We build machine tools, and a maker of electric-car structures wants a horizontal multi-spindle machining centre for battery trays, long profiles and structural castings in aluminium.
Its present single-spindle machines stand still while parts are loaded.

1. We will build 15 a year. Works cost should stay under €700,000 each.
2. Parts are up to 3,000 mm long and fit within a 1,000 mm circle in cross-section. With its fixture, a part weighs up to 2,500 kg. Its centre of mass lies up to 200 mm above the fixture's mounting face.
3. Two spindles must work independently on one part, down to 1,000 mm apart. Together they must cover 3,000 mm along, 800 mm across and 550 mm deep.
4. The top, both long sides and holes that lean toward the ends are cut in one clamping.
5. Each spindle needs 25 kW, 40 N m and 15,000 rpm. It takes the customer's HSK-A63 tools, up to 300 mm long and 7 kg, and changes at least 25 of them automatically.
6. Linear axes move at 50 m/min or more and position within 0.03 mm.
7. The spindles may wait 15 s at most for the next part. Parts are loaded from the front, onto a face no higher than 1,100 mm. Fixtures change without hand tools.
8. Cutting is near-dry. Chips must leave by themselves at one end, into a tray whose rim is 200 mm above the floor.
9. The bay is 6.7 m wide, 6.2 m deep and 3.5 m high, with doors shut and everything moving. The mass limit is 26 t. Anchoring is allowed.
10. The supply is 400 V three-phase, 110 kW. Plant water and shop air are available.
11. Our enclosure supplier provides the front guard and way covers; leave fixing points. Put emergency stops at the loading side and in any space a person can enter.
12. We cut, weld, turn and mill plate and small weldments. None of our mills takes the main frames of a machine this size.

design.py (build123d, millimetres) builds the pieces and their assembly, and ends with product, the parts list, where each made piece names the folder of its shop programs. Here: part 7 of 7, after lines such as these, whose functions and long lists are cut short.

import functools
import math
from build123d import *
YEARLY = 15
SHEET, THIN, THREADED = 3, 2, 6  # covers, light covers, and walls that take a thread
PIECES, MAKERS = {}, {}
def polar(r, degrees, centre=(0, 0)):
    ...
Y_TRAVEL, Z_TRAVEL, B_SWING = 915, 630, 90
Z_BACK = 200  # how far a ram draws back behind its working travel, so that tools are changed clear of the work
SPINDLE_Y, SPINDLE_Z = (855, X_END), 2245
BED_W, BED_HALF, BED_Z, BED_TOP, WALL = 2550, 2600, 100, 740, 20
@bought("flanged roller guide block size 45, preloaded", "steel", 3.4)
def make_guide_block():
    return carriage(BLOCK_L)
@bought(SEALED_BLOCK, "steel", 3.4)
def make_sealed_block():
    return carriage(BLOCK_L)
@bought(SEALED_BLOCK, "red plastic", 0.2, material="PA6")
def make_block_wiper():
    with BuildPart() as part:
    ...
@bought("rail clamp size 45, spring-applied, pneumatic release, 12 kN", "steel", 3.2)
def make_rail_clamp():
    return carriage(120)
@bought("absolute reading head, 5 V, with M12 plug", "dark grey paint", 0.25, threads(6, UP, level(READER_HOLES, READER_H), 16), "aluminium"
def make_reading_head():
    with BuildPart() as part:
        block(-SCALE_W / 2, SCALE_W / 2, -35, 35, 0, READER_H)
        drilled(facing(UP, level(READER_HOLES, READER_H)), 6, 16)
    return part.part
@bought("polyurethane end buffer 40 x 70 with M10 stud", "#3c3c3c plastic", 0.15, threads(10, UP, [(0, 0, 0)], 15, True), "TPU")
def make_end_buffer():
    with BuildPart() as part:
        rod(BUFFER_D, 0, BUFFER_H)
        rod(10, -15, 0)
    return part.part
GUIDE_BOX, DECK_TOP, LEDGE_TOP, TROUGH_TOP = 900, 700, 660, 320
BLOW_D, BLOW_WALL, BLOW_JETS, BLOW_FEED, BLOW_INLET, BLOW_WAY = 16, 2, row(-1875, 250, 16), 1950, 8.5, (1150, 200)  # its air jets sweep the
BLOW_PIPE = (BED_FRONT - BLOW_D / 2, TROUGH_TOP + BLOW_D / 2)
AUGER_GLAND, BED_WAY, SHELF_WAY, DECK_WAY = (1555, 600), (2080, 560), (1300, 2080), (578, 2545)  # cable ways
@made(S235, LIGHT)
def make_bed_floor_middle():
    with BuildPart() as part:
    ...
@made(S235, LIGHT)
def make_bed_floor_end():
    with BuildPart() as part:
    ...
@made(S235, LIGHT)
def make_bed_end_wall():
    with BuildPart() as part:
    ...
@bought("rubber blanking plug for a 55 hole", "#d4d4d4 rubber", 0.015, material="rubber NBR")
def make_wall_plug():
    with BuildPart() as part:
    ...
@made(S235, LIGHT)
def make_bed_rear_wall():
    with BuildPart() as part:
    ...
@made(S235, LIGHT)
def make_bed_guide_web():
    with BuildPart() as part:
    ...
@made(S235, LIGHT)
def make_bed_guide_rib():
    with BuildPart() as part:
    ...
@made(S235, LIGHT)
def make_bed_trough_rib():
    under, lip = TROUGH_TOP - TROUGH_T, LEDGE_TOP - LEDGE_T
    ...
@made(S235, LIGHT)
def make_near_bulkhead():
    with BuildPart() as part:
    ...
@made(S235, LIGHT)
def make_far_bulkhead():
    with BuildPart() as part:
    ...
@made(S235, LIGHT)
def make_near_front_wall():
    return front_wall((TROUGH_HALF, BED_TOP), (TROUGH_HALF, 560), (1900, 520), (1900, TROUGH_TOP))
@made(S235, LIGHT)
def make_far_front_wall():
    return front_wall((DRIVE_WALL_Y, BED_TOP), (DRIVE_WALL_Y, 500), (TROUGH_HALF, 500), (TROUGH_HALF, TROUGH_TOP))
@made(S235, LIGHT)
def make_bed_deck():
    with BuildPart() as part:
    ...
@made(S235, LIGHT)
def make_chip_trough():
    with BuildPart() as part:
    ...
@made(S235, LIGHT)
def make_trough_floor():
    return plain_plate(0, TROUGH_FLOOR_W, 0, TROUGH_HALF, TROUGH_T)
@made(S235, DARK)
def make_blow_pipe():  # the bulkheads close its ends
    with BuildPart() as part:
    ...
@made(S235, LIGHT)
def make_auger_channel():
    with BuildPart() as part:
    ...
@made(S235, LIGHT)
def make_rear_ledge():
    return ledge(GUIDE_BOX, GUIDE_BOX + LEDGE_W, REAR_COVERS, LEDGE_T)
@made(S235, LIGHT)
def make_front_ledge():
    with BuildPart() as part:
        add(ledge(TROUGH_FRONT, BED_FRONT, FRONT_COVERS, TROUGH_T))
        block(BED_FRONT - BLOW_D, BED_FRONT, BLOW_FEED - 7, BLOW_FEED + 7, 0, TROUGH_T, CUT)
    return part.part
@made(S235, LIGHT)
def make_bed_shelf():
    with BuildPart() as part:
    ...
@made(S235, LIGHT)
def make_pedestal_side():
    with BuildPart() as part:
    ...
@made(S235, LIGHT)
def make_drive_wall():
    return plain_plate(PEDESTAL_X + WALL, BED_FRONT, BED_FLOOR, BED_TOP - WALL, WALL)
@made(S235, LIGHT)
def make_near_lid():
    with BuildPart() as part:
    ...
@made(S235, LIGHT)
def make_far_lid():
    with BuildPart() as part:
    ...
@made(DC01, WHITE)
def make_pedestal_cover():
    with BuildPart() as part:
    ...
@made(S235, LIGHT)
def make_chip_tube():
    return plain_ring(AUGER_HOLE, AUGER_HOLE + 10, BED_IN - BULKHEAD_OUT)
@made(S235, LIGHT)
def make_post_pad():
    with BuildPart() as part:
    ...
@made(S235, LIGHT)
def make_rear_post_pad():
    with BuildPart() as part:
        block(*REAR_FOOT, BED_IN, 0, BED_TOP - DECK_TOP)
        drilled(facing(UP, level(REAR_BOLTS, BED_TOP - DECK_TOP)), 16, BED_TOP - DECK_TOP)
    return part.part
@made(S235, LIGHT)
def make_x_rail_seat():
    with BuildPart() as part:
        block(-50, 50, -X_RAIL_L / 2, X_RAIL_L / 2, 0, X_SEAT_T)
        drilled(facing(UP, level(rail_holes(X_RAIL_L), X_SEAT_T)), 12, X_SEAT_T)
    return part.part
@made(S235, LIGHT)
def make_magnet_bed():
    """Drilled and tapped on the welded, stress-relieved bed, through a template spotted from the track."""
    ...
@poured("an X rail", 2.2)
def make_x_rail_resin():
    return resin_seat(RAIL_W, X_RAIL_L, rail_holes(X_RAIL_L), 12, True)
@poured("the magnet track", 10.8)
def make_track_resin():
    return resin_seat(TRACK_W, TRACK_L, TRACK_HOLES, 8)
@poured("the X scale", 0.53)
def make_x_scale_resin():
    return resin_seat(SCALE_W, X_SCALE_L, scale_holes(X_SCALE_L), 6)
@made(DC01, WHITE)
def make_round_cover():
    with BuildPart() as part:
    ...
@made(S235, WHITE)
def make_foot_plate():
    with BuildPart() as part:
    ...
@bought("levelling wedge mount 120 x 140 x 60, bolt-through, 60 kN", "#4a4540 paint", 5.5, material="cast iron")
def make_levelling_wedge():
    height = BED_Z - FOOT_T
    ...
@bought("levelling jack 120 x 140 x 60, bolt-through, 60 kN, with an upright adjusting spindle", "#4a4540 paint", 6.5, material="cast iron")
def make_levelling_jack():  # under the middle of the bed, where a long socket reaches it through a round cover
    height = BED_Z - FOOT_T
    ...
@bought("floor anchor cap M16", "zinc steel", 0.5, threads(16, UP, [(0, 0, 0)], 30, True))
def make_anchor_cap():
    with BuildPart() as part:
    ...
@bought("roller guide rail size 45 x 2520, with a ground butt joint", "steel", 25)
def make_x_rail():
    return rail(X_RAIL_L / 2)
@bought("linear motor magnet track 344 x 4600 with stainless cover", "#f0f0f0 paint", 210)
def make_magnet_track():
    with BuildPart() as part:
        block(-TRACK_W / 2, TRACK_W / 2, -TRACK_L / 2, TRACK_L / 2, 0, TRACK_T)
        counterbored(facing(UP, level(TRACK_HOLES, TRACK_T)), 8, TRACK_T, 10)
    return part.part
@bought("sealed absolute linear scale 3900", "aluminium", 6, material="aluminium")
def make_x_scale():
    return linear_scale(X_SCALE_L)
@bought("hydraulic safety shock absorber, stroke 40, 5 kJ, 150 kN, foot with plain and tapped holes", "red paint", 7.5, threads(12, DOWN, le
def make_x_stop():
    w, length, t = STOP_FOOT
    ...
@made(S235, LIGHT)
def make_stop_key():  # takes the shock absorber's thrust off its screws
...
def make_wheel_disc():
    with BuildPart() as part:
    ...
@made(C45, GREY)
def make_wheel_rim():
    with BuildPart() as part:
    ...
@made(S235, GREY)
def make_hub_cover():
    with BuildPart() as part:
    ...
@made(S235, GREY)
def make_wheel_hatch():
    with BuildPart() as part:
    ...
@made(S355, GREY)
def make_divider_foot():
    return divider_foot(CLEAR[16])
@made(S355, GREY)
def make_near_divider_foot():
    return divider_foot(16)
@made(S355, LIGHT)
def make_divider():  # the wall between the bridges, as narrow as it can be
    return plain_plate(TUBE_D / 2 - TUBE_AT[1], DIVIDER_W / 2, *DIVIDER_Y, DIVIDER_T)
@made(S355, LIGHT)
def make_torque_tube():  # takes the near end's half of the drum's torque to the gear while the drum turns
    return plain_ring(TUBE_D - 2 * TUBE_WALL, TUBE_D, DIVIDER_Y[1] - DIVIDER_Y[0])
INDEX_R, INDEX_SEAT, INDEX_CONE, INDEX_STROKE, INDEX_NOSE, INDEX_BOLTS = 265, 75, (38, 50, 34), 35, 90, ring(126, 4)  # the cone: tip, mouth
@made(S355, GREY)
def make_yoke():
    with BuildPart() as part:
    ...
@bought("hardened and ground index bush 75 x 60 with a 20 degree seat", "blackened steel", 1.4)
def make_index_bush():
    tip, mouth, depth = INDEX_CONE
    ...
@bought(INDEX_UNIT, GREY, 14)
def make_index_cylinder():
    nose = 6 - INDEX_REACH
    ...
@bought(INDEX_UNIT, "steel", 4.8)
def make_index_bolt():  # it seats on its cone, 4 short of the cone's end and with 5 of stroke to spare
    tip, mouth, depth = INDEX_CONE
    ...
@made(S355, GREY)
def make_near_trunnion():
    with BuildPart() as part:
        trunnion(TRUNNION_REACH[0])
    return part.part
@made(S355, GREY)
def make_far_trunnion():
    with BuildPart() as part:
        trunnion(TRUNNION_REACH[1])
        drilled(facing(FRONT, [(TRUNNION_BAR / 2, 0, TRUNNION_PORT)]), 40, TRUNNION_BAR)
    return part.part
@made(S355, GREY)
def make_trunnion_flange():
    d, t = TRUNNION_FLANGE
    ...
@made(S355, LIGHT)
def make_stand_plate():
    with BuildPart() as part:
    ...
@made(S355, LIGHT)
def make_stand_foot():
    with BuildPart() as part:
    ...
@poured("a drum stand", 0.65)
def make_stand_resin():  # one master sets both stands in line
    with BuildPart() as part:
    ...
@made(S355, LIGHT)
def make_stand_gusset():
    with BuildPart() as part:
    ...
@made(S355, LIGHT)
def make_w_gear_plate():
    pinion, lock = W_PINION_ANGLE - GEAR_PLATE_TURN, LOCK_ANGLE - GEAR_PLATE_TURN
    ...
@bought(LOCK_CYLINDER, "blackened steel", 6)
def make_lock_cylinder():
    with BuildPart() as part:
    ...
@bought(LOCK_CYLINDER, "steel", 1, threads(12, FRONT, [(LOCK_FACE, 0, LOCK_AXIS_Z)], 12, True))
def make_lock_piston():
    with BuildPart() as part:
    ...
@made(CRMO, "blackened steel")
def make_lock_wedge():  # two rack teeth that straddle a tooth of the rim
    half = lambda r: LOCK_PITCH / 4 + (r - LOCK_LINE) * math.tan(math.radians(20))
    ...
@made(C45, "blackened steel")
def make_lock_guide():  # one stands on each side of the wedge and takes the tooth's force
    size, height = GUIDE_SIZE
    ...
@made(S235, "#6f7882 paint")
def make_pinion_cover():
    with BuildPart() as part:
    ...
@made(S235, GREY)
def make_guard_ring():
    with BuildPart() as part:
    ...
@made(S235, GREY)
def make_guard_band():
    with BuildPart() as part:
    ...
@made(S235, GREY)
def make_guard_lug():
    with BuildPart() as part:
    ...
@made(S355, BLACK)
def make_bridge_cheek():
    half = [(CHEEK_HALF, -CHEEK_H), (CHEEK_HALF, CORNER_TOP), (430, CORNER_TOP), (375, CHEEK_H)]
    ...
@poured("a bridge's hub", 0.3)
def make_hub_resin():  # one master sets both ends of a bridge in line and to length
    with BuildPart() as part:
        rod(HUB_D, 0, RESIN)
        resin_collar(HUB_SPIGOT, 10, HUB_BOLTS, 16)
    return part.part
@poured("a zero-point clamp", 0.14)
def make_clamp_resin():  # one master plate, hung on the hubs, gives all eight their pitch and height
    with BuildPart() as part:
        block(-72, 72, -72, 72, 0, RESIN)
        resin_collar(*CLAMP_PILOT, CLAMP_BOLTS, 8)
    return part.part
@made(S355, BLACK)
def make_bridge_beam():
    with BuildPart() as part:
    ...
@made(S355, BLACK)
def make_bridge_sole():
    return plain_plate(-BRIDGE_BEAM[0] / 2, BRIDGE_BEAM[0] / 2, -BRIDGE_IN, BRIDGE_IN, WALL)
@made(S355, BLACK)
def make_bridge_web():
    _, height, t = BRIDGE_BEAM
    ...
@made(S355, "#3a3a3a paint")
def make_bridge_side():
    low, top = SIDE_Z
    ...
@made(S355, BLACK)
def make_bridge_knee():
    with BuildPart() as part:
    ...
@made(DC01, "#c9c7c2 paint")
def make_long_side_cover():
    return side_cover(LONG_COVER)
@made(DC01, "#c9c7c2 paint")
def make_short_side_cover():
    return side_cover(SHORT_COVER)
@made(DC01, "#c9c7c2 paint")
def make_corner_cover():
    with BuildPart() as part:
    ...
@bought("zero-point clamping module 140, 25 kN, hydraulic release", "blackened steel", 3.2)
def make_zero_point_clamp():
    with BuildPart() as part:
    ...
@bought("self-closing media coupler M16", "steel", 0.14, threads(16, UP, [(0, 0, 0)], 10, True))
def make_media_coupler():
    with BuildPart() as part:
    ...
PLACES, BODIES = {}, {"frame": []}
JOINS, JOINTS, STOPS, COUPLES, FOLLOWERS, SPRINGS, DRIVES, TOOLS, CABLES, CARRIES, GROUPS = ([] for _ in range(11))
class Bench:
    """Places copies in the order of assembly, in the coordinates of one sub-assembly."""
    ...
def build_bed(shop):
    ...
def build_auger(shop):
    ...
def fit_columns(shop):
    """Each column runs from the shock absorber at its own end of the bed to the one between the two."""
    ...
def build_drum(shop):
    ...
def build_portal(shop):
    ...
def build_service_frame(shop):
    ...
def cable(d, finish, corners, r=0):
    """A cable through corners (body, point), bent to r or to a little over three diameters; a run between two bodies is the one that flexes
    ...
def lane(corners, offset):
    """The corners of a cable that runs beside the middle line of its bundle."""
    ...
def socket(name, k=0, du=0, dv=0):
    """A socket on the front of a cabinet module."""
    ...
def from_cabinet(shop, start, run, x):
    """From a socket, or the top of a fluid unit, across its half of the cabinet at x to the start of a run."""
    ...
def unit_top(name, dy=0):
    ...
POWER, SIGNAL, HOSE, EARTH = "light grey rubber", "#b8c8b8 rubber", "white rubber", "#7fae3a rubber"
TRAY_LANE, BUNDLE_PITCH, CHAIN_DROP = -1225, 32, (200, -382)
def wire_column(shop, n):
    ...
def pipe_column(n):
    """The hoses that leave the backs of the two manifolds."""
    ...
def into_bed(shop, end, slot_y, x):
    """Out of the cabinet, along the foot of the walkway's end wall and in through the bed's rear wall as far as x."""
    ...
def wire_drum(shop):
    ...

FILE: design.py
def wire_bed(shop):
    near, slot_y = shop.mirror(), bay_middles()[0]
    run = lane(into_bed(shop, near, slot_y, AUGER_GLAND[0] - 120), (0, 0, -14))
    cable(10, POWER, from_cabinet(shop, socket("Contactor"), run, -1600) + near.corners((AUGER_GLAND[0], 2480, AUGER_GLAND[1]), (AUGER_GLAND[0], BED_HALF + 55, AUGER_GLAND[1])))
    run, (x, z) = lane(into_bed(shop, shop, bay_middles()[3] - 100, BLOW_WAY[0]), (0, *polar(27, 288))), BLOW_WAY
    under = shop.corners((x, run[-1][1].Y, z), (x, BLOW_FEED, z), (BLOW_PIPE[0], BLOW_FEED, z), (BLOW_PIPE[0], BLOW_FEED, TROUGH_TOP + BLOW_WALL))
    cable(8, HOSE, from_cabinet(shop, unit_top("Mql unit", 100), run, -1395) + under)
    run = lane(into_bed(shop, near, slot_y, 0), (0, 0, 18))[:-2]
    cable(12, EARTH, from_cabinet(shop, socket("Earth bar", 0, -70), run, -1620) + shop.corners((-200, *BED_STUD), (-STUD_L, *BED_STUD)))
    (x, z), (switch_x, switch_z), y = WALKWAY_STOP, DOOR_SWITCH, RECESS_Y - SHEET - 20
    run = from_cabinet(shop, socket("Safety controller", 0, 60), lane(into_bed(shop, shop, bay_middles()[1], 0), (0, 0, 25))[:2], -1580)
    cable(8, SIGNAL, run + shop.corners((TRAY_LANE, y, run[-1][1].Z), (x - 22, y, z - 36)))
    cable(6, SIGNAL, shop.corners((x + 22, y, z + 36), (x + 22, y, z + 150), (switch_x + 30, y, switch_z - 100), (switch_x + 30, y, switch_z - 20)))
    (x, y), z, panel_y = DECK_WAY, PANEL_Z - 40, BED_HALF + BRACE_T + PANEL_GAP + PANEL_W / 2
    for side, source in ((-8, socket("Safety controller")), (8, socket("Cnc unit", 0, 0, -140))):
        run = into_bed(shop, near, slot_y, x) + near.corners((x, y, BED_WAY[1]), (x, y, z), (x, panel_y, z), (PANEL_X - 70, panel_y, z))
        cable(10, SIGNAL, from_cabinet(shop, source, lane(run, (0, side, 0)), -1700 + 2 * side))
    for u, v in PANEL_FITTINGS.values():
        cable(4, SIGNAL, shop.corners((PANEL_X - 40, u - panel_y, PANEL_Z + v), (PANEL_X - 95, u - panel_y, PANEL_Z + v), (PANEL_X - 95, u - panel_y, PANEL_Z - 100), (PANEL_X - 70, u - panel_y, PANEL_Z - 100)))


def wire_cabinet(shop):
    def jumper(d, a, b, finish="black rubber"):
        x = min(a.X, b.X, MOUNT_X - 250) - 3.5 * d
        cable(d, finish, shop.corners(a, (x, a.Y, a.Z), (x, b.Y, b.Z), b))

    switch = socket("Main switch", 0, 0, -60)
    cable(45, "black rubber", shop.corners((*MAINS_WAY, BASE_Z), (*MAINS_WAY, switch.Z), switch))
    jumper(45, socket("Main switch", 0, 0, 90), socket("Line filter", 0, 0, -170))
    jumper(45, socket("Line filter", 0, 0, 170), socket("Line module", 0, 0, -160))
    jumper(14, socket("Main switch", 0, -50, -115), socket("Fuse block", 0, 80, 50))
    for name, k, du in (("Power supply", 0, -90), ("Power supply", 1, -60), ("Contactor", 0, -30), ("Contactor", 1, 0)):
        jumper(8, socket("Fuse block", 0, du, -50), socket(name, k, 0, 50))
    for k, name, dv in ((0, "Safety controller", -50), (0, "Cnc unit", -180), (0, "Line module", 60), (1, "Cabinet cooler", -170), (1, "Motor module", -100)):
        jumper(8, socket("Power supply", k, 50, 20), socket(name, 0, 0, dv), SIGNAL)
    drives = [(name, k) for name, count in (("Line module", 1), ("Large motor module", 6), ("Motor module", 9), ("Small motor module", 3)) for k in range(count)]
    for a, b in zip(drives, drives[1:]):  # 24 V, safe torque off and drive bus
        jumper(12, socket(*a, 0, 110), socket(*b, 0, 190))
    for a, b in ((2, 3), (6, 7), (12, 13)):  # the DC link, from one row's bars to the next
        for dv in (-170, -140):
            jumper(17, socket(*drives[a], 0, dv), socket(*drives[b], 0, dv))
    jumper(6, socket("Safety controller", 0, -100, 40), socket("Line module", 0, 100, -160), SIGNAL)
    for (name, source), (x, z) in zip((("Chiller", socket("Fuse block", 0, 30, -50)), ("Hydraulic unit", socket("Contactor", 1)), ("Mql unit", socket("Safety controller", 0, 100))), PARTITION_WAYS[2:]):
        top = unit_top(name, -120)
        cable(12, "black rubber", shop.corners(source, (x, source.Y, source.Z), (x, -100, z), (x, top.Y, z), (x + 30, top.Y, top.Z)))

    jumper(16, socket("Main switch", 0, 50, -115), socket("Earth bar", 0, -105), EARTH)
    for k, y in enumerate(DOOR_EDGES[::-1]):
        bar, door, stud = socket("Earth bar", 0, 25 * k), BACK - DOOR_FACE + THIN + STUD_L, (y + DOOR_STUD[0], sum(DOOR_Z) / 2 + DOOR_STUD[1])
        lead = shop.corners(bar, (-1860, bar.Y, bar.Z), (-1860, stud[0], stud[1] + 250), (-1860, *stud))
        cable(6, EARTH, lead + shop.corners((door, *stud), body=f"door {k + 1}"))

    wall = -OILER_WALL_Y
    (x, z), face = BOX_AT, wall - 3 - BOARD_LIFT - 1.6
    for d, way, source in ((8, x + 3.5, socket("Power supply", 1, -50)), (6, x - 4, socket("Cnc unit"))):  # the sensor board's supply and its signals
        cable(d, SIGNAL, shop.corners(source, (way, source.Y, source.Z), (way, source.Y, z + 200), (way, face - 8, z + 200), (way, face - 8, z + BOARD_H / 2 - 5)))
    down = lambda u: ((x + u, face - 8, z - BOARD_H / 2 + 5), (x + u, face - 8, z - 100), (x + u, wall - 60, z - 200), (x + u, wall - 60, z - 380))
    cable(6, SIGNAL, shop.corners(*down(25), (OILER_AT[0] + 70, wall - 90, OILER_AT[1] + 170), (OILER_AT[0] + 70, wall - 90, OILER_AT[1] + 120)))
    cable(6, SIGNAL, shop.corners(*down(-25), (-1925, wall - 15, z - 480), (-1925, wall - 15, 760), (TANK_AT[0] - 70, wall - 90, 680), (TANK_AT[0] - 70, wall - 90, TANK_AT[1] + 43)))


def pipe_cabinet(shop):
    for at, d in zip(FLUID_WAYS, (32, 32, 20)):
        cable(d, HOSE, shop.corners((*at, BASE_Z), (*at, BASE_TOP + FLOOR_T)))
    x = FLUID_X + 100
    for d, start, end in ((14, unit_top("Hydraulic unit", 220), unit_top("Mql unit", -100)), (16, unit_top("Chiller", 220), unit_top("Hydraulic unit", -220))):  # oil to the bulkhead; the oil's cooling water
        cable(d, HOSE, shop.corners((x, start.Y, start.Z), (x, start.Y, start.Z + 80), (x, end.Y, start.Z + 80), (x, end.Y, end.Z)))
    _, depth, _, y = FLUID_UNITS["Chiller"]
    for x, z in PARTITION_WAYS[:2]:  # the cabinet cooler's water, flow and return
        port = socket("Cabinet cooler", 0, 170)
        cable(16, HOSE, shop.corners((x, y - depth / 2, z), (x, port.Y, z), (port.X, port.Y, z)))
    wall, x, y, z = -OILER_WALL_Y, OILER_AT[0] + 105, bay_middles()[3] + 100, TRAY_Z[0] + 20
    cable(8, HOSE, shop.corners((x - 25, wall - 120, TANK_AT[1] + 8), (x - 25, wall - 120, OILER_AT[1] - 165)))
    oil = ((x, wall - 40, OILER_AT[1] + 8), (x, wall - 40, 1080), (-1400, wall - 100, 1080), (-1120, wall - 100, 1080), (-1120, wall - 20, 1040), (-1120, -2100, 1040), (-1290, -2000, 900), (-1290, -1900, z), (-1290, y, z))
    cable(8, HOSE, shop.corners(*oil, (FLUID_X + 200, y, z)))  # the lubricant goes round the electrical half


def lay_cables(shop):
    wire_cabinet(shop)
    pipe_cabinet(shop)
    wire_bed(shop)
    wire_drum(shop)
    for n in (1, 2):
        wire_column(shop, n)
        pipe_column(n)

def assemble():
    shop = Bench()
    build_bed(shop)
    build_auger(shop)
    fit_columns(shop)
    build_drum(shop)
    build_portal(shop)
    build_service_frame(shop)
    lay_cables(shop)
    return shop.steps


def parents_first(joints, on="frame"):
    return [each for joint in joints if joint["on"] == on for each in (joint, *parents_first(joints, joint["moves"]))]


def twins(**values):
    """The same move for the joints of both columns."""
    return {f"{name}{' ' * (len(name) > 1)}{n}": value for name, value in values.items() for n in (1, 2)}

def copies(name):
    return [place * MAKERS[name]() for place in PLACES[name]]


if __name__ == "__main__":
    order = assemble()
    assembly = Compound(children=[
        *copies("Guide block"),  # Guide block
        *copies("Sealed block"),  # Sealed block
        *copies("Block wiper"),  # Block wiper
        *copies("Rail clamp"),  # Rail clamp
        *copies("Reading head"),  # Reading head
        *copies("End buffer"),  # End buffer
        *copies("Bed floor middle"),  # Bed floor middle
        *copies("Bed floor end"),  # Bed floor end
        *copies("Bed end wall"),  # Bed end wall
        *copies("Wall plug"),  # Wall plug
        *copies("Bed rear wall"),  # Bed rear wall
        *copies("Bed guide web"),  # Bed guide web
        *copies("Bed guide rib"),  # Bed guide rib
        *copies("Bed trough rib"),  # Bed trough rib
        *copies("Near bulkhead"),  # Near bulkhead
        *copies("Far bulkhead"),  # Far bulkhead
        *copies("Near front wall"),  # Near front wall
        *copies("Far front wall"),  # Far front wall
        *copies("Bed deck"),  # Bed deck
        *copies("Chip trough"),  # Chip trough
        *copies("Trough floor"),  # Trough floor
        *copies("Blow pipe"),  # Blow pipe
        *copies("Auger channel"),  # Auger channel
        *copies("Rear ledge"),  # Rear ledge
        *copies("Front ledge"),  # Front ledge
        *copies("Bed shelf"),  # Bed shelf
        *copies("Pedestal side"),  # Pedestal side
        *copies("Drive wall"),  # Drive wall
        *copies("Near lid"),  # Near lid
        *copies("Far lid"),  # Far lid
        *copies("Pedestal cover"),  # Pedestal cover
        *copies("Chip tube"),  # Chip tube
        *copies("Post pad"),  # Post pad
        *copies("Rear post pad"),  # Rear post pad
        *copies("X rail seat"),  # X rail seat
        *copies("Magnet bed"),  # Magnet bed
        *copies("X rail resin"),  # X rail resin
        *copies("Track resin"),  # Track resin
        *copies("X scale resin"),  # X scale resin
        *copies("Round cover"),  # Round cover
        *copies("Foot plate"),  # Foot plate
        *copies("Levelling wedge"),  # Levelling wedge
        *copies("Levelling jack"),  # Levelling jack
        *copies("Anchor cap"),  # Anchor cap
        *copies("X rail"),  # X rail
        *copies("Magnet track"),  # Magnet track
        *copies("X scale"),  # X scale
        *copies("X stop"),  # X stop
        *copies("Stop key"),  # Stop key
        *copies("Auger tube"),  # Auger tube
        *copies("Auger spiral"),  # Auger spiral
        *copies("Auger gearmotor"),  # Auger gearmotor
        *copies("Auger drive shaft"),  # Auger drive shaft
        *copies("Auger hanger"),  # Auger hanger
        *copies("Auger plug"),  # Auger plug
        *copies("Front post"),  # Front post
        *copies("Post foot"),  # Post foot
        *copies("Post cap"),  # Post cap
        *copies("Beam seat"),  # Beam seat
        *copies("Brace bar"),  # Brace bar
        *copies("Rear post"),  # Rear post
        *copies("Rear post foot"),  # Rear post foot
        *copies("Top beam"),  # Top beam
        *copies("Beam lip"),  # Beam lip
        *copies("Gable"),  # Gable
        *copies("Gable strut"),  # Gable strut
        *copies("Roof gusset"),  # Roof gusset
        *copies("Gusset flange"),  # Gusset flange
        *copies("Roof channel"),  # Roof channel
        *copies("Chain channel"),  # Chain channel
        *copies("Rear channel"),  # Rear channel
        *copies("Chain shelf"),  # Chain shelf
        *copies("Chain trough floor"),  # Chain trough floor
        *copies("Cross brace"),  # Cross brace
        *copies("Panel hinge shell"),  # Panel hinge shell
        *copies("Panel handle shell"),  # Panel handle shell
        *copies("Panel front"),  # Panel front
        *copies("Panel back"),  # Panel back
        *copies("Panel bracket"),  # Panel bracket
        *copies("Control unit"),  # Control unit
        *copies("Control screen"),  # Control screen
        *copies("Control keys"),  # Control keys
        *copies("Stop collar"),  # Stop collar
        *copies("Stop button"),  # Stop button
        *copies("Stop box"),  # Stop box
        *copies("Panel nut"),  # Panel nut
        *copies("Key switch"),  # Key switch
        *copies("Service socket"),  # Service socket
        *copies("Panel handle"),  # Panel handle
        *copies("Base end beam"),  # Base end beam
        *copies("Base joist"),  # Base joist
        *copies("Base sill"),  # Base sill
        *copies("Foot pad"),  # Foot pad
        *copies("Levelling foot"),  # Levelling foot
        *copies("Tie plate"),  # Tie plate
        *copies("Upright"),  # Upright
        *copies("Recess header"),  # Recess header
        *copies("Cross beam"),  # Cross beam
        *copies("Cross beam leg"),  # Cross beam leg
        *copies("Slim upright"),  # Slim upright
        *copies("Roof beam"),  # Roof beam
        *copies("Roof end beam"),  # Roof end beam
        *copies("Roof rib"),  # Roof rib
        *copies("Roof"),  # Roof
        *copies("Fascia cap"),  # Fascia cap
        *copies("Short fascia"),  # Short fascia
        *copies("Medium fascia"),  # Medium fascia
        *copies("Long fascia"),  # Long fascia
        *copies("End fascia"),  # End fascia
        *copies("Fascia bracket"),  # Fascia bracket
        *copies("Inner wall"),  # Inner wall
        *copies("Side wall"),  # Side wall
        *copies("Recess wall"),  # Recess wall
        *copies("Doorway wall"),  # Doorway wall
        *copies("Lubricator wall"),  # Lubricator wall
        *copies("Drip tray"),  # Drip tray
        *copies("Cabinet door"),  # Cabinet door
        *copies("Switch door"),  # Switch door
        *copies("Walkway door"),  # Walkway door
        *copies("Door stiffener"),  # Door stiffener
        *copies("Door gasket"),  # Door gasket
        *copies("Hinge post"),  # Hinge post
        *copies("Hinge leaf"),  # Hinge leaf
        *copies("Latch housing"),  # Latch housing
        *copies("Latch tongue"),  # Latch tongue
        *copies("Door switch"),  # Door switch
        *copies("Mains grommet"),  # Mains grommet
        *copies("Box grommet"),  # Box grommet
        *copies("Slot grommet"),  # Slot grommet
        *copies("Cabinet floor"),  # Cabinet floor
        *copies("Fluid floor"),  # Fluid floor
        *copies("Partition"),  # Partition
        *copies("Mounting plate"),  # Mounting plate
        *copies("Cable tray"),  # Cable tray
        *copies("Walkway"),  # Walkway
        *copies("Wall box"),  # Wall box
        *copies("Wall box cover"),  # Wall box cover
        *copies("Sensor board"),  # Sensor board
        *copies("Lubrication pump"),  # Lubrication pump
        *copies("Lubricant tank"),  # Lubricant tank
        *copies("Main switch"),  # Main switch
        *copies("Main switch handle"),  # Main switch handle
        *copies("Line filter"),  # Line filter
        *copies("Line module"),  # Line module
        *copies("Large motor module"),  # Large motor module
        *copies("Motor module"),  # Motor module
        *copies("Small motor module"),  # Small motor module
        *copies("Cnc unit"),  # Cnc unit
        *copies("Safety controller"),  # Safety controller
        *copies("Power supply"),  # Power supply
        *copies("Contactor"),  # Contactor
        *copies("Fuse block"),  # Fuse block
        *copies("Earth bar"),  # Earth bar
        *copies("Cabinet cooler"),  # Cabinet cooler
        *copies("Earth stud"),  # Earth stud
        *copies("Chiller"),  # Chiller
        *copies("Hydraulic unit"),  # Hydraulic unit
        *copies("Mql unit"),  # Mql unit
        *copies("Column base"),  # Column base
        *copies("Block resin"),  # Block resin
        *copies("Coil resin"),  # Coil resin
        *copies("Column face"),  # Column face
        *copies("Column skin"),  # Column skin
        *copies("Far column skin"),  # Far column skin
        *copies("Column web"),  # Column web
        *copies("Column heel"),  # Column heel
        *copies("Column flank"),  # Column flank
        *copies("Flank tip"),  # Flank tip
        *copies("Deck gusset"),  # Deck gusset
        *copies("Guide back"),  # Guide back
        *copies("Y guide bar"),  # Y guide bar
        *copies("Y rail resin"),  # Y rail resin
        *copies("Y scale bar"),  # Y scale bar
        *copies("Y scale resin"),  # Y scale resin
        *copies("Column deck"),  # Column deck
        *copies("Bracket resin"),  # Bracket resin
        *copies("Base rib"),  # Base rib
        *copies("Base cross rib"),  # Base cross rib
        *copies("Base gusset"),  # Base gusset
        *copies("Base boss"),  # Base boss
        *copies("Toe bracket"),  # Toe bracket
        *copies("Toe bar"),  # Toe bar
        *copies("Toe crank"),  # Toe crank
        *copies("Mast"),  # Mast
        *copies("Chain bracket"),  # Chain bracket
        *copies("X dog"),  # X dog
        *copies("Linear motor coil"),  # Linear motor coil
        *copies("Y rail"),  # Y rail
        *copies("Y scale"),  # Y scale
        *copies("Junction box"),  # Junction box
        *copies("Hose manifold"),  # Hose manifold
        *copies("Heavy servo"),  # Heavy servo
        *copies("Heavy servo rotor"),  # Heavy servo rotor
        *copies("Lift servo"),  # Lift servo
        *copies("Lift servo rotor"),  # Lift servo rotor
        *copies("Small servo"),  # Small servo
        *copies("Small servo rotor"),  # Small servo rotor
        *copies("Y coupling"),  # Y coupling
        *copies("Z coupling"),  # Z coupling
        *copies("Y ball screw"),  # Y ball screw
        *copies("Y ball nut"),  # Y ball nut
        *copies("Z ball screw"),  # Z ball screw
        *copies("Z ball nut"),  # Z ball nut
        *copies("Y thrust outer ring"),  # Y thrust outer ring
        *copies("Y thrust inner ring"),  # Y thrust inner ring
        *copies("Z thrust outer ring"),  # Z thrust outer ring
        *copies("Z thrust inner ring"),  # Z thrust inner ring
        *copies("Journal nut"),  # Journal nut
        *copies("Steady outer ring"),  # Steady outer ring
        *copies("Steady inner ring"),  # Steady inner ring
        *copies("Thrust bracket"),  # Thrust bracket
        *copies("Y thrust bracket"),  # Y thrust bracket
        *copies("Steady bracket"),  # Steady bracket
        *copies("Y nut bracket"),  # Y nut bracket
        *copies("Nut carrier"),  # Nut carrier
        *copies("Z nut bracket"),  # Z nut bracket
        *copies("Magazine bracket"),  # Magazine bracket
        *copies("Magazine guard"),  # Magazine guard
        *copies("Magazine rim"),  # Magazine rim
        *copies("Magazine drive"),  # Magazine drive
        *copies("Magazine drive output"),  # Magazine drive output
        *copies("Magazine disc"),  # Magazine disc
        *copies("Tool pot"),  # Tool pot
        *copies("Tool"),  # Tool
        *copies("Shuttle rail"),  # Shuttle rail
        *copies("Shuttle carriage"),  # Shuttle carriage
        *copies("Shuttle post"),  # Shuttle post
        *copies("Shuttle head"),  # Shuttle head
        *copies("Swing actuator"),  # Swing actuator
        *copies("Swing output"),  # Swing output
        *copies("Arm shaft"),  # Arm shaft
        *copies("Changer arm"),  # Changer arm
        *copies("Tool gripper"),  # Tool gripper
        *copies("Gripper jaw"),  # Gripper jaw
        *copies("Saddle"),  # Saddle
        *copies("Z motor plate"),  # Z motor plate
        *copies("Z rail"),  # Z rail
        *copies("Z scale"),  # Z scale
        *copies("Ram guide side"),  # Ram guide side
        *copies("Ram free side"),  # Ram free side
        *copies("Ram wall"),  # Ram wall
        *copies("Throat wall"),  # Throat wall
        *copies("Ram floor"),  # Ram floor
        *copies("Lower jaw"),  # Lower jaw
        *copies("Ram roof"),  # Ram roof
        *copies("Lower jaw deck"),  # Lower jaw deck
        *copies("Ram pad"),  # Ram pad
        *copies("Upper jaw"),  # Upper jaw
        *copies("Jaw cover"),  # Jaw cover
        *copies("B housing"),  # B housing
        *copies("B bearing plate"),  # B bearing plate
        *copies("B stator"),  # B stator
        *copies("B rotor"),  # B rotor
        *copies("B outer ring"),  # B outer ring
        *copies("B inner ring"),  # B inner ring
        *copies("B shaft"),  # B shaft
        *copies("B table"),  # B table
        *copies("B clamp"),  # B clamp
        *copies("B encoder"),  # B encoder
        *copies("B scale ring"),  # B scale ring
        *copies("B journal"),  # B journal
        *copies("Jaw outer ring"),  # Jaw outer ring
        *copies("Jaw inner ring"),  # Jaw inner ring
        *copies("Head block"),  # Head block
        *copies("Spindle sleeve"),  # Spindle sleeve
        *copies("Spindle nose"),  # Spindle nose
        *copies("Nose seal"),  # Nose seal
        *copies("Inner spacer"),  # Inner spacer
        *copies("Outer spacer"),  # Outer spacer
        *copies("Bearing retainer"),  # Bearing retainer
        *copies("Rear shield"),  # Rear shield
        *copies("Spindle shaft"),  # Spindle shaft
        *copies("Driver ring"),  # Driver ring
        *copies("Spindle stator"),  # Spindle stator
        *copies("Spindle rotor"),  # Spindle rotor
        *copies("Front outer ring"),  # Front outer ring
        *copies("Front inner ring"),  # Front inner ring
        *copies("Rear outer ring"),  # Rear outer ring
        *copies("Rear inner ring"),  # Rear inner ring
        *copies("Spindle nut"),  # Spindle nut
        *copies("Drawbar"),  # Drawbar
        *copies("Drawbar spring"),  # Drawbar spring
        *copies("Drawbar nut"),  # Drawbar nut
        *copies("Encoder ring"),  # Encoder ring
        *copies("Release unit"),  # Release unit
        *copies("Release piston"),  # Release piston
        *copies("Head flange"),  # Head flange
        *copies("Head frame"),  # Head frame
        *copies("Nozzle"),  # Nozzle
        *copies("Nozzle nut"),  # Nozzle nut
        *copies("Head cheek"),  # Head cheek
        *copies("Housing free side"),  # Housing free side
        *copies("Housing guide side"),  # Housing guide side
        *copies("Housing back"),  # Housing back
        *copies("Housing lid"),  # Housing lid
        *copies("Housing bar"),  # Housing bar
        *copies("Head hood"),  # Head hood
        *copies("Hood side"),  # Hood side
        *copies("Hood top"),  # Hood top
        *copies("Hood chin"),  # Hood chin
        *copies("Head wiper"),  # Head wiper
        *copies("Bearing sleeve"),  # Bearing sleeve
        *copies("Floating sleeve"),  # Floating sleeve
        *copies("Floating outer ring"),  # Floating outer ring
        *copies("Floating inner ring"),  # Floating inner ring
        *copies("Pin spacer"),  # Pin spacer
        *copies("Taper outer ring"),  # Taper outer ring
        *copies("Taper inner ring"),  # Taper inner ring
        *copies("Shaft seal"),  # Shaft seal
        *copies("Pin nut"),  # Pin nut
        *copies("Sealing ring"),  # Sealing ring
        *copies("Idle pin"),  # Idle pin
        *copies("Driven pin"),  # Driven pin
        *copies("Locking assembly"),  # Locking assembly
        *copies("A gear"),  # A gear
        *copies("A pinion"),  # A pinion
        *copies("W pinion"),  # W pinion
        *copies("A drive plate"),  # A drive plate
        *copies("Drive spacer"),  # Drive spacer
        *copies("Guard spacer"),  # Guard spacer
        *copies("A clamp"),  # A clamp
        *copies("A encoder"),  # A encoder
        *copies("A scale ring"),  # A scale ring
        *copies("Rotary union"),  # Rotary union
        *copies("Rotary union housing"),  # Rotary union housing
        *copies("A gearbox"),  # A gearbox
        *copies("A gearbox output"),  # A gearbox output
        *copies("A gearbox input"),  # A gearbox input
        *copies("W gearbox"),  # W gearbox
        *copies("W gearbox output"),  # W gearbox output
        *copies("W gearbox input"),  # W gearbox input
        *copies("Wheel disc"),  # Wheel disc
        *copies("Wheel rim"),  # Wheel rim
        *copies("Hub cover"),  # Hub cover
        *copies("Wheel hatch"),  # Wheel hatch
        *copies("Divider foot"),  # Divider foot
        *copies("Near divider foot"),  # Near divider foot
        *copies("Divider"),  # Divider
        *copies("Torque tube"),  # Torque tube
        *copies("Yoke"),  # Yoke
        *copies("Index bush"),  # Index bush
        *copies("Index cylinder"),  # Index cylinder
        *copies("Index bolt"),  # Index bolt
        *copies("Near trunnion"),  # Near trunnion
        *copies("Far trunnion"),  # Far trunnion
        *copies("Trunnion flange"),  # Trunnion flange
        *copies("Stand plate"),  # Stand plate
        *copies("Stand foot"),  # Stand foot
        *copies("Stand resin"),  # Stand resin
        *copies("Stand gusset"),  # Stand gusset
        *copies("W gear plate"),  # W gear plate
        *copies("Lock cylinder"),  # Lock cylinder
        *copies("Lock piston"),  # Lock piston
        *copies("Lock wedge"),  # Lock wedge
        *copies("Lock guide"),  # Lock guide
        *copies("Pinion cover"),  # Pinion cover
        *copies("Guard ring"),  # Guard ring
        *copies("Guard band"),  # Guard band
        *copies("Guard lug"),  # Guard lug
        *copies("Bridge cheek"),  # Bridge cheek
        *copies("Hub resin"),  # Hub resin
        *copies("Clamp resin"),  # Clamp resin
        *copies("Bridge beam"),  # Bridge beam
        *copies("Bridge sole"),  # Bridge sole
        *copies("Bridge web"),  # Bridge web
        *copies("Bridge side"),  # Bridge side
        *copies("Bridge knee"),  # Bridge knee
        *copies("Long side cover"),  # Long side cover
        *copies("Short side cover"),  # Short side cover
        *copies("Corner cover"),  # Corner cover
        *copies("Zero point clamp"),  # Zero point clamp
        *copies("Media coupler"),  # Media coupler
        *copies("Button screw M6x12"),  # Button screw M6x12
        *copies("Dowel 5x20"),  # Dowel 5x20
        *copies("Dowel 10x40"),  # Dowel 10x40
        *copies("Dowel 12x60"),  # Dowel 12x60
        *copies("Dowel 20x180"),  # Dowel 20x180
        *copies("Screw M3x8"),  # Screw M3x8
        *copies("Screw M6x12"),  # Screw M6x12
        *copies("Screw M6x20"),  # Screw M6x20
        *copies("Screw M6x40"),  # Screw M6x40
        *copies("Screw M6x70"),  # Screw M6x70
        *copies("Screw M8x25"),  # Screw M8x25
        *copies("Screw M8x35"),  # Screw M8x35
        *copies("Screw M8x50"),  # Screw M8x50
        *copies("Screw M10x30"),  # Screw M10x30
        *copies("Screw M10x40"),  # Screw M10x40
        *copies("Screw M10x50"),  # Screw M10x50
        *copies("Screw M10x140"),  # Screw M10x140
        *copies("Screw M12x30"),  # Screw M12x30
        *copies("Screw M12x45"),  # Screw M12x45
        *copies("Screw M12x70"),  # Screw M12x70
        *copies("Screw M12x100"),  # Screw M12x100
        *copies("Screw M12x130"),  # Screw M12x130
        *copies("Screw M16x50"),  # Screw M16x50
        *copies("Screw M16x80"),  # Screw M16x80
        *copies("Screw M16x110"),  # Screw M16x110
        *copies("Screw M16x180"),  # Screw M16x180
        *copies("Screw M20x55"),  # Screw M20x55
        *copies("Screw M20x110"),  # Screw M20x110
    ])

    product = {
        "name": "Twin-spindle horizontal machining centre with bridge changer",
        "yearly": YEARLY,
        "pieces": PIECES,
        "bodies": BODIES,
        "joins": JOINS,
        "joints": parents_first(JOINTS),
        "stops": STOPS,
        "couples": COUPLES,
        "followers": FOLLOWERS,
        "springs": SPRINGS,
        "drives": DRIVES,
        "tools": TOOLS,
        "carries": CARRIES,
        # Each of these pairs is set and screwed tight, then drilled and reamed as one for its dowels, and marked as a pair;
        #   the head block on the bench, before it is built in, from below through its table's holes, which guide drill and reamer.
        "tolerances": {"together": [["W gear plate", "Far bulkhead"], ["Lock guide", "W gear plate"], ["Thrust bracket", "Saddle"],
                                    ["Nut carrier", "Saddle"], ["Nut carrier", "Y nut bracket"], ["Head block", "B table"]]},
        "stands": False,
        "mounted": [copy for copy in BODIES["frame"] if copy.startswith("Foot plate")],  # they are anchored to the foundation
        # Rails: 400 V 200 A from the main switch and its breaker, on 4 x 95 mm2; 600 V DC 200 A from the line module, on the modules' bars and 2 x 70 mm2 from row to row;
        #   24 V 40 A for CNC, panel, safety controller and the modules' electronics (32 A); 24 V 40 A for 15 brakes, valves, fan and lubricators (28 A); 5 V from the CNC's encoder hubs.
        # The fuse block feeds the power supplies (6 A), both contactors (16 A) and the chiller (20 A). The earth bar takes the supply's earth to the bed, to each electrical door and, in every motor cable, to what moves.
        # Each motor has a cable of its own through the X chain to the column's junction box, with a shielded pair for its brake:
        #   spindle (75 A) four single cores of 35 mm2, X coil (41 A) and Y (38 A) 4 x 10 mm2, each from a large motor module (85 A, 141 A peak);
        #   B (21 A) 4 x 4 mm2 and Z (16 A) 4 x 2.5 mm2 from motor modules (30 A, 90 A peak); magazine, shuttle and swing actuator, three shielded 4 x 1 mm2 in one sheath, from the double modules.
        #   Z, B and the spindle go on through the Y chain, B and the spindle through the Z chain, the spindle down the B journal; the swing actuator's cable runs with the shuttle's.
        # Scales, B encoder, spindle sensors, gripper and valve manifolds: 5 V and 24 V in the CNC's feedback cable to the junction box, then a lead each;
        #   the leads of the gripper and of the ram's manifold run with their hoses.
        # W and the two motors of each A (motor modules, with brake and motor encoder): hybrid cables 4 x 4 mm2 through the bed; those of A1 and A2, their encoders' leads and their clamps' hoses
        #   twist through the far trunnion, which turns half a turn to and fro. Each lock's twin hose comes from the hydraulic unit, with the lead of its end switches.
        # Auger and hydraulic unit: a contactor each. MQL unit: safety controller. Cabinet cooler's fan: second power supply. Lubricators: fused on the sensor board;
        #   a four-core lead brings it the CNC's output for the pump's relay, and takes both level switches and the pressure switch to the CNC's inputs.
        # Panel: data from the CNC. Its stop button and key switch, the stop boxes on both stands and in the walkway, and the walkway's door switch go on two channels to the safety controller,
        #   which has every drive brake to a stand, then drops safe torque off on all modules, the swing actuators' too, and both contactors.
        # The chiller gives its heat to plant water. Its own water goes to the cabinet cooler, the oil cooler and each column's manifold: X coil, B motor, spindle. Oil, air, mist and lubricant go from the MQL unit's
        #   bulkhead to the same manifold: rail clamps, gripper, B clamp, tool release. Air goes to the bed's blow pipe and nozzles. Oil goes through each A union to the A clamp and the bridge's eight clamps.
        # Flow and return, and cores or hoses that share a way, are drawn as one; chain links, tees and the capillaries to blocks, nuts and gears are left out
        "cables": CABLES,
        "order": order,
        "show": [
            {"move": {"A1": 90, "X1": -1900, "X2": -900, **twins(magazine=124.14, shuttle=SHUTTLE_SWING)}, "seconds": 0.9},
            {"move": twins(changer=round(ARM_SWING, 1), Z=-Z_BACK), "seconds": 0.4},
            {"move": twins(shuttle=SHUTTLE_RANGE[1]), "seconds": 0.3},
            {"move": twins(Y=round(HAND_OVER_Z - SPINDLE_Z), release=DRAWBAR_STROKE + 1), "seconds": 0.5},
            {"move": twins(Z=HAND_OVER_X - PIVOT_X - GAUGE_LINE), "seconds": 0.1},
            {"move": twins(release=0, gripper=JAW_STROKE), "seconds": 0.1},
            {"move": twins(changer=round(ARM_SWING + ARM_RELEASE, 1)), "seconds": 0.2},
            {"move": twins(Y=0), "seconds": 0.4},
            {"move": twins(shuttle=SHUTTLE_SWING, gripper=0), "seconds": 0.3},
            {"move": twins(changer=0), "seconds": 0.3},
            {"move": twins(Y=-460, shuttle=0, spindle=720), "seconds": 0.4},
            {"move": twins(Z=Z_TRAVEL, spindle=1440), "seconds": 0.5},
            {"move": {"X1": -1400, "X2": -1300, "auger": 120, **twins(B=45, spindle=2520)}, "seconds": 0.7},
            {"move": twins(B=0, Z=320), "seconds": 0.3},
            {"move": twins(Z=-Z_BACK), "seconds": 0.3},
            {"move": {"far lock": LOCK_STROKE, "near lock": INDEX_STROKE, **twins(Y=0)}, "seconds": 0.3},
            {"move": {"A1": 0}, "seconds": 0.4},
            {"move": {"W": -180, "A1": 180, "A2": 180}, "seconds": 1.6},
            {"move": {"far lock": 0, "near lock": 0}, "seconds": 0.2},
        ],
        "spec": {"grams": 23000000, "volts": 400, "watts": 110000},
    }
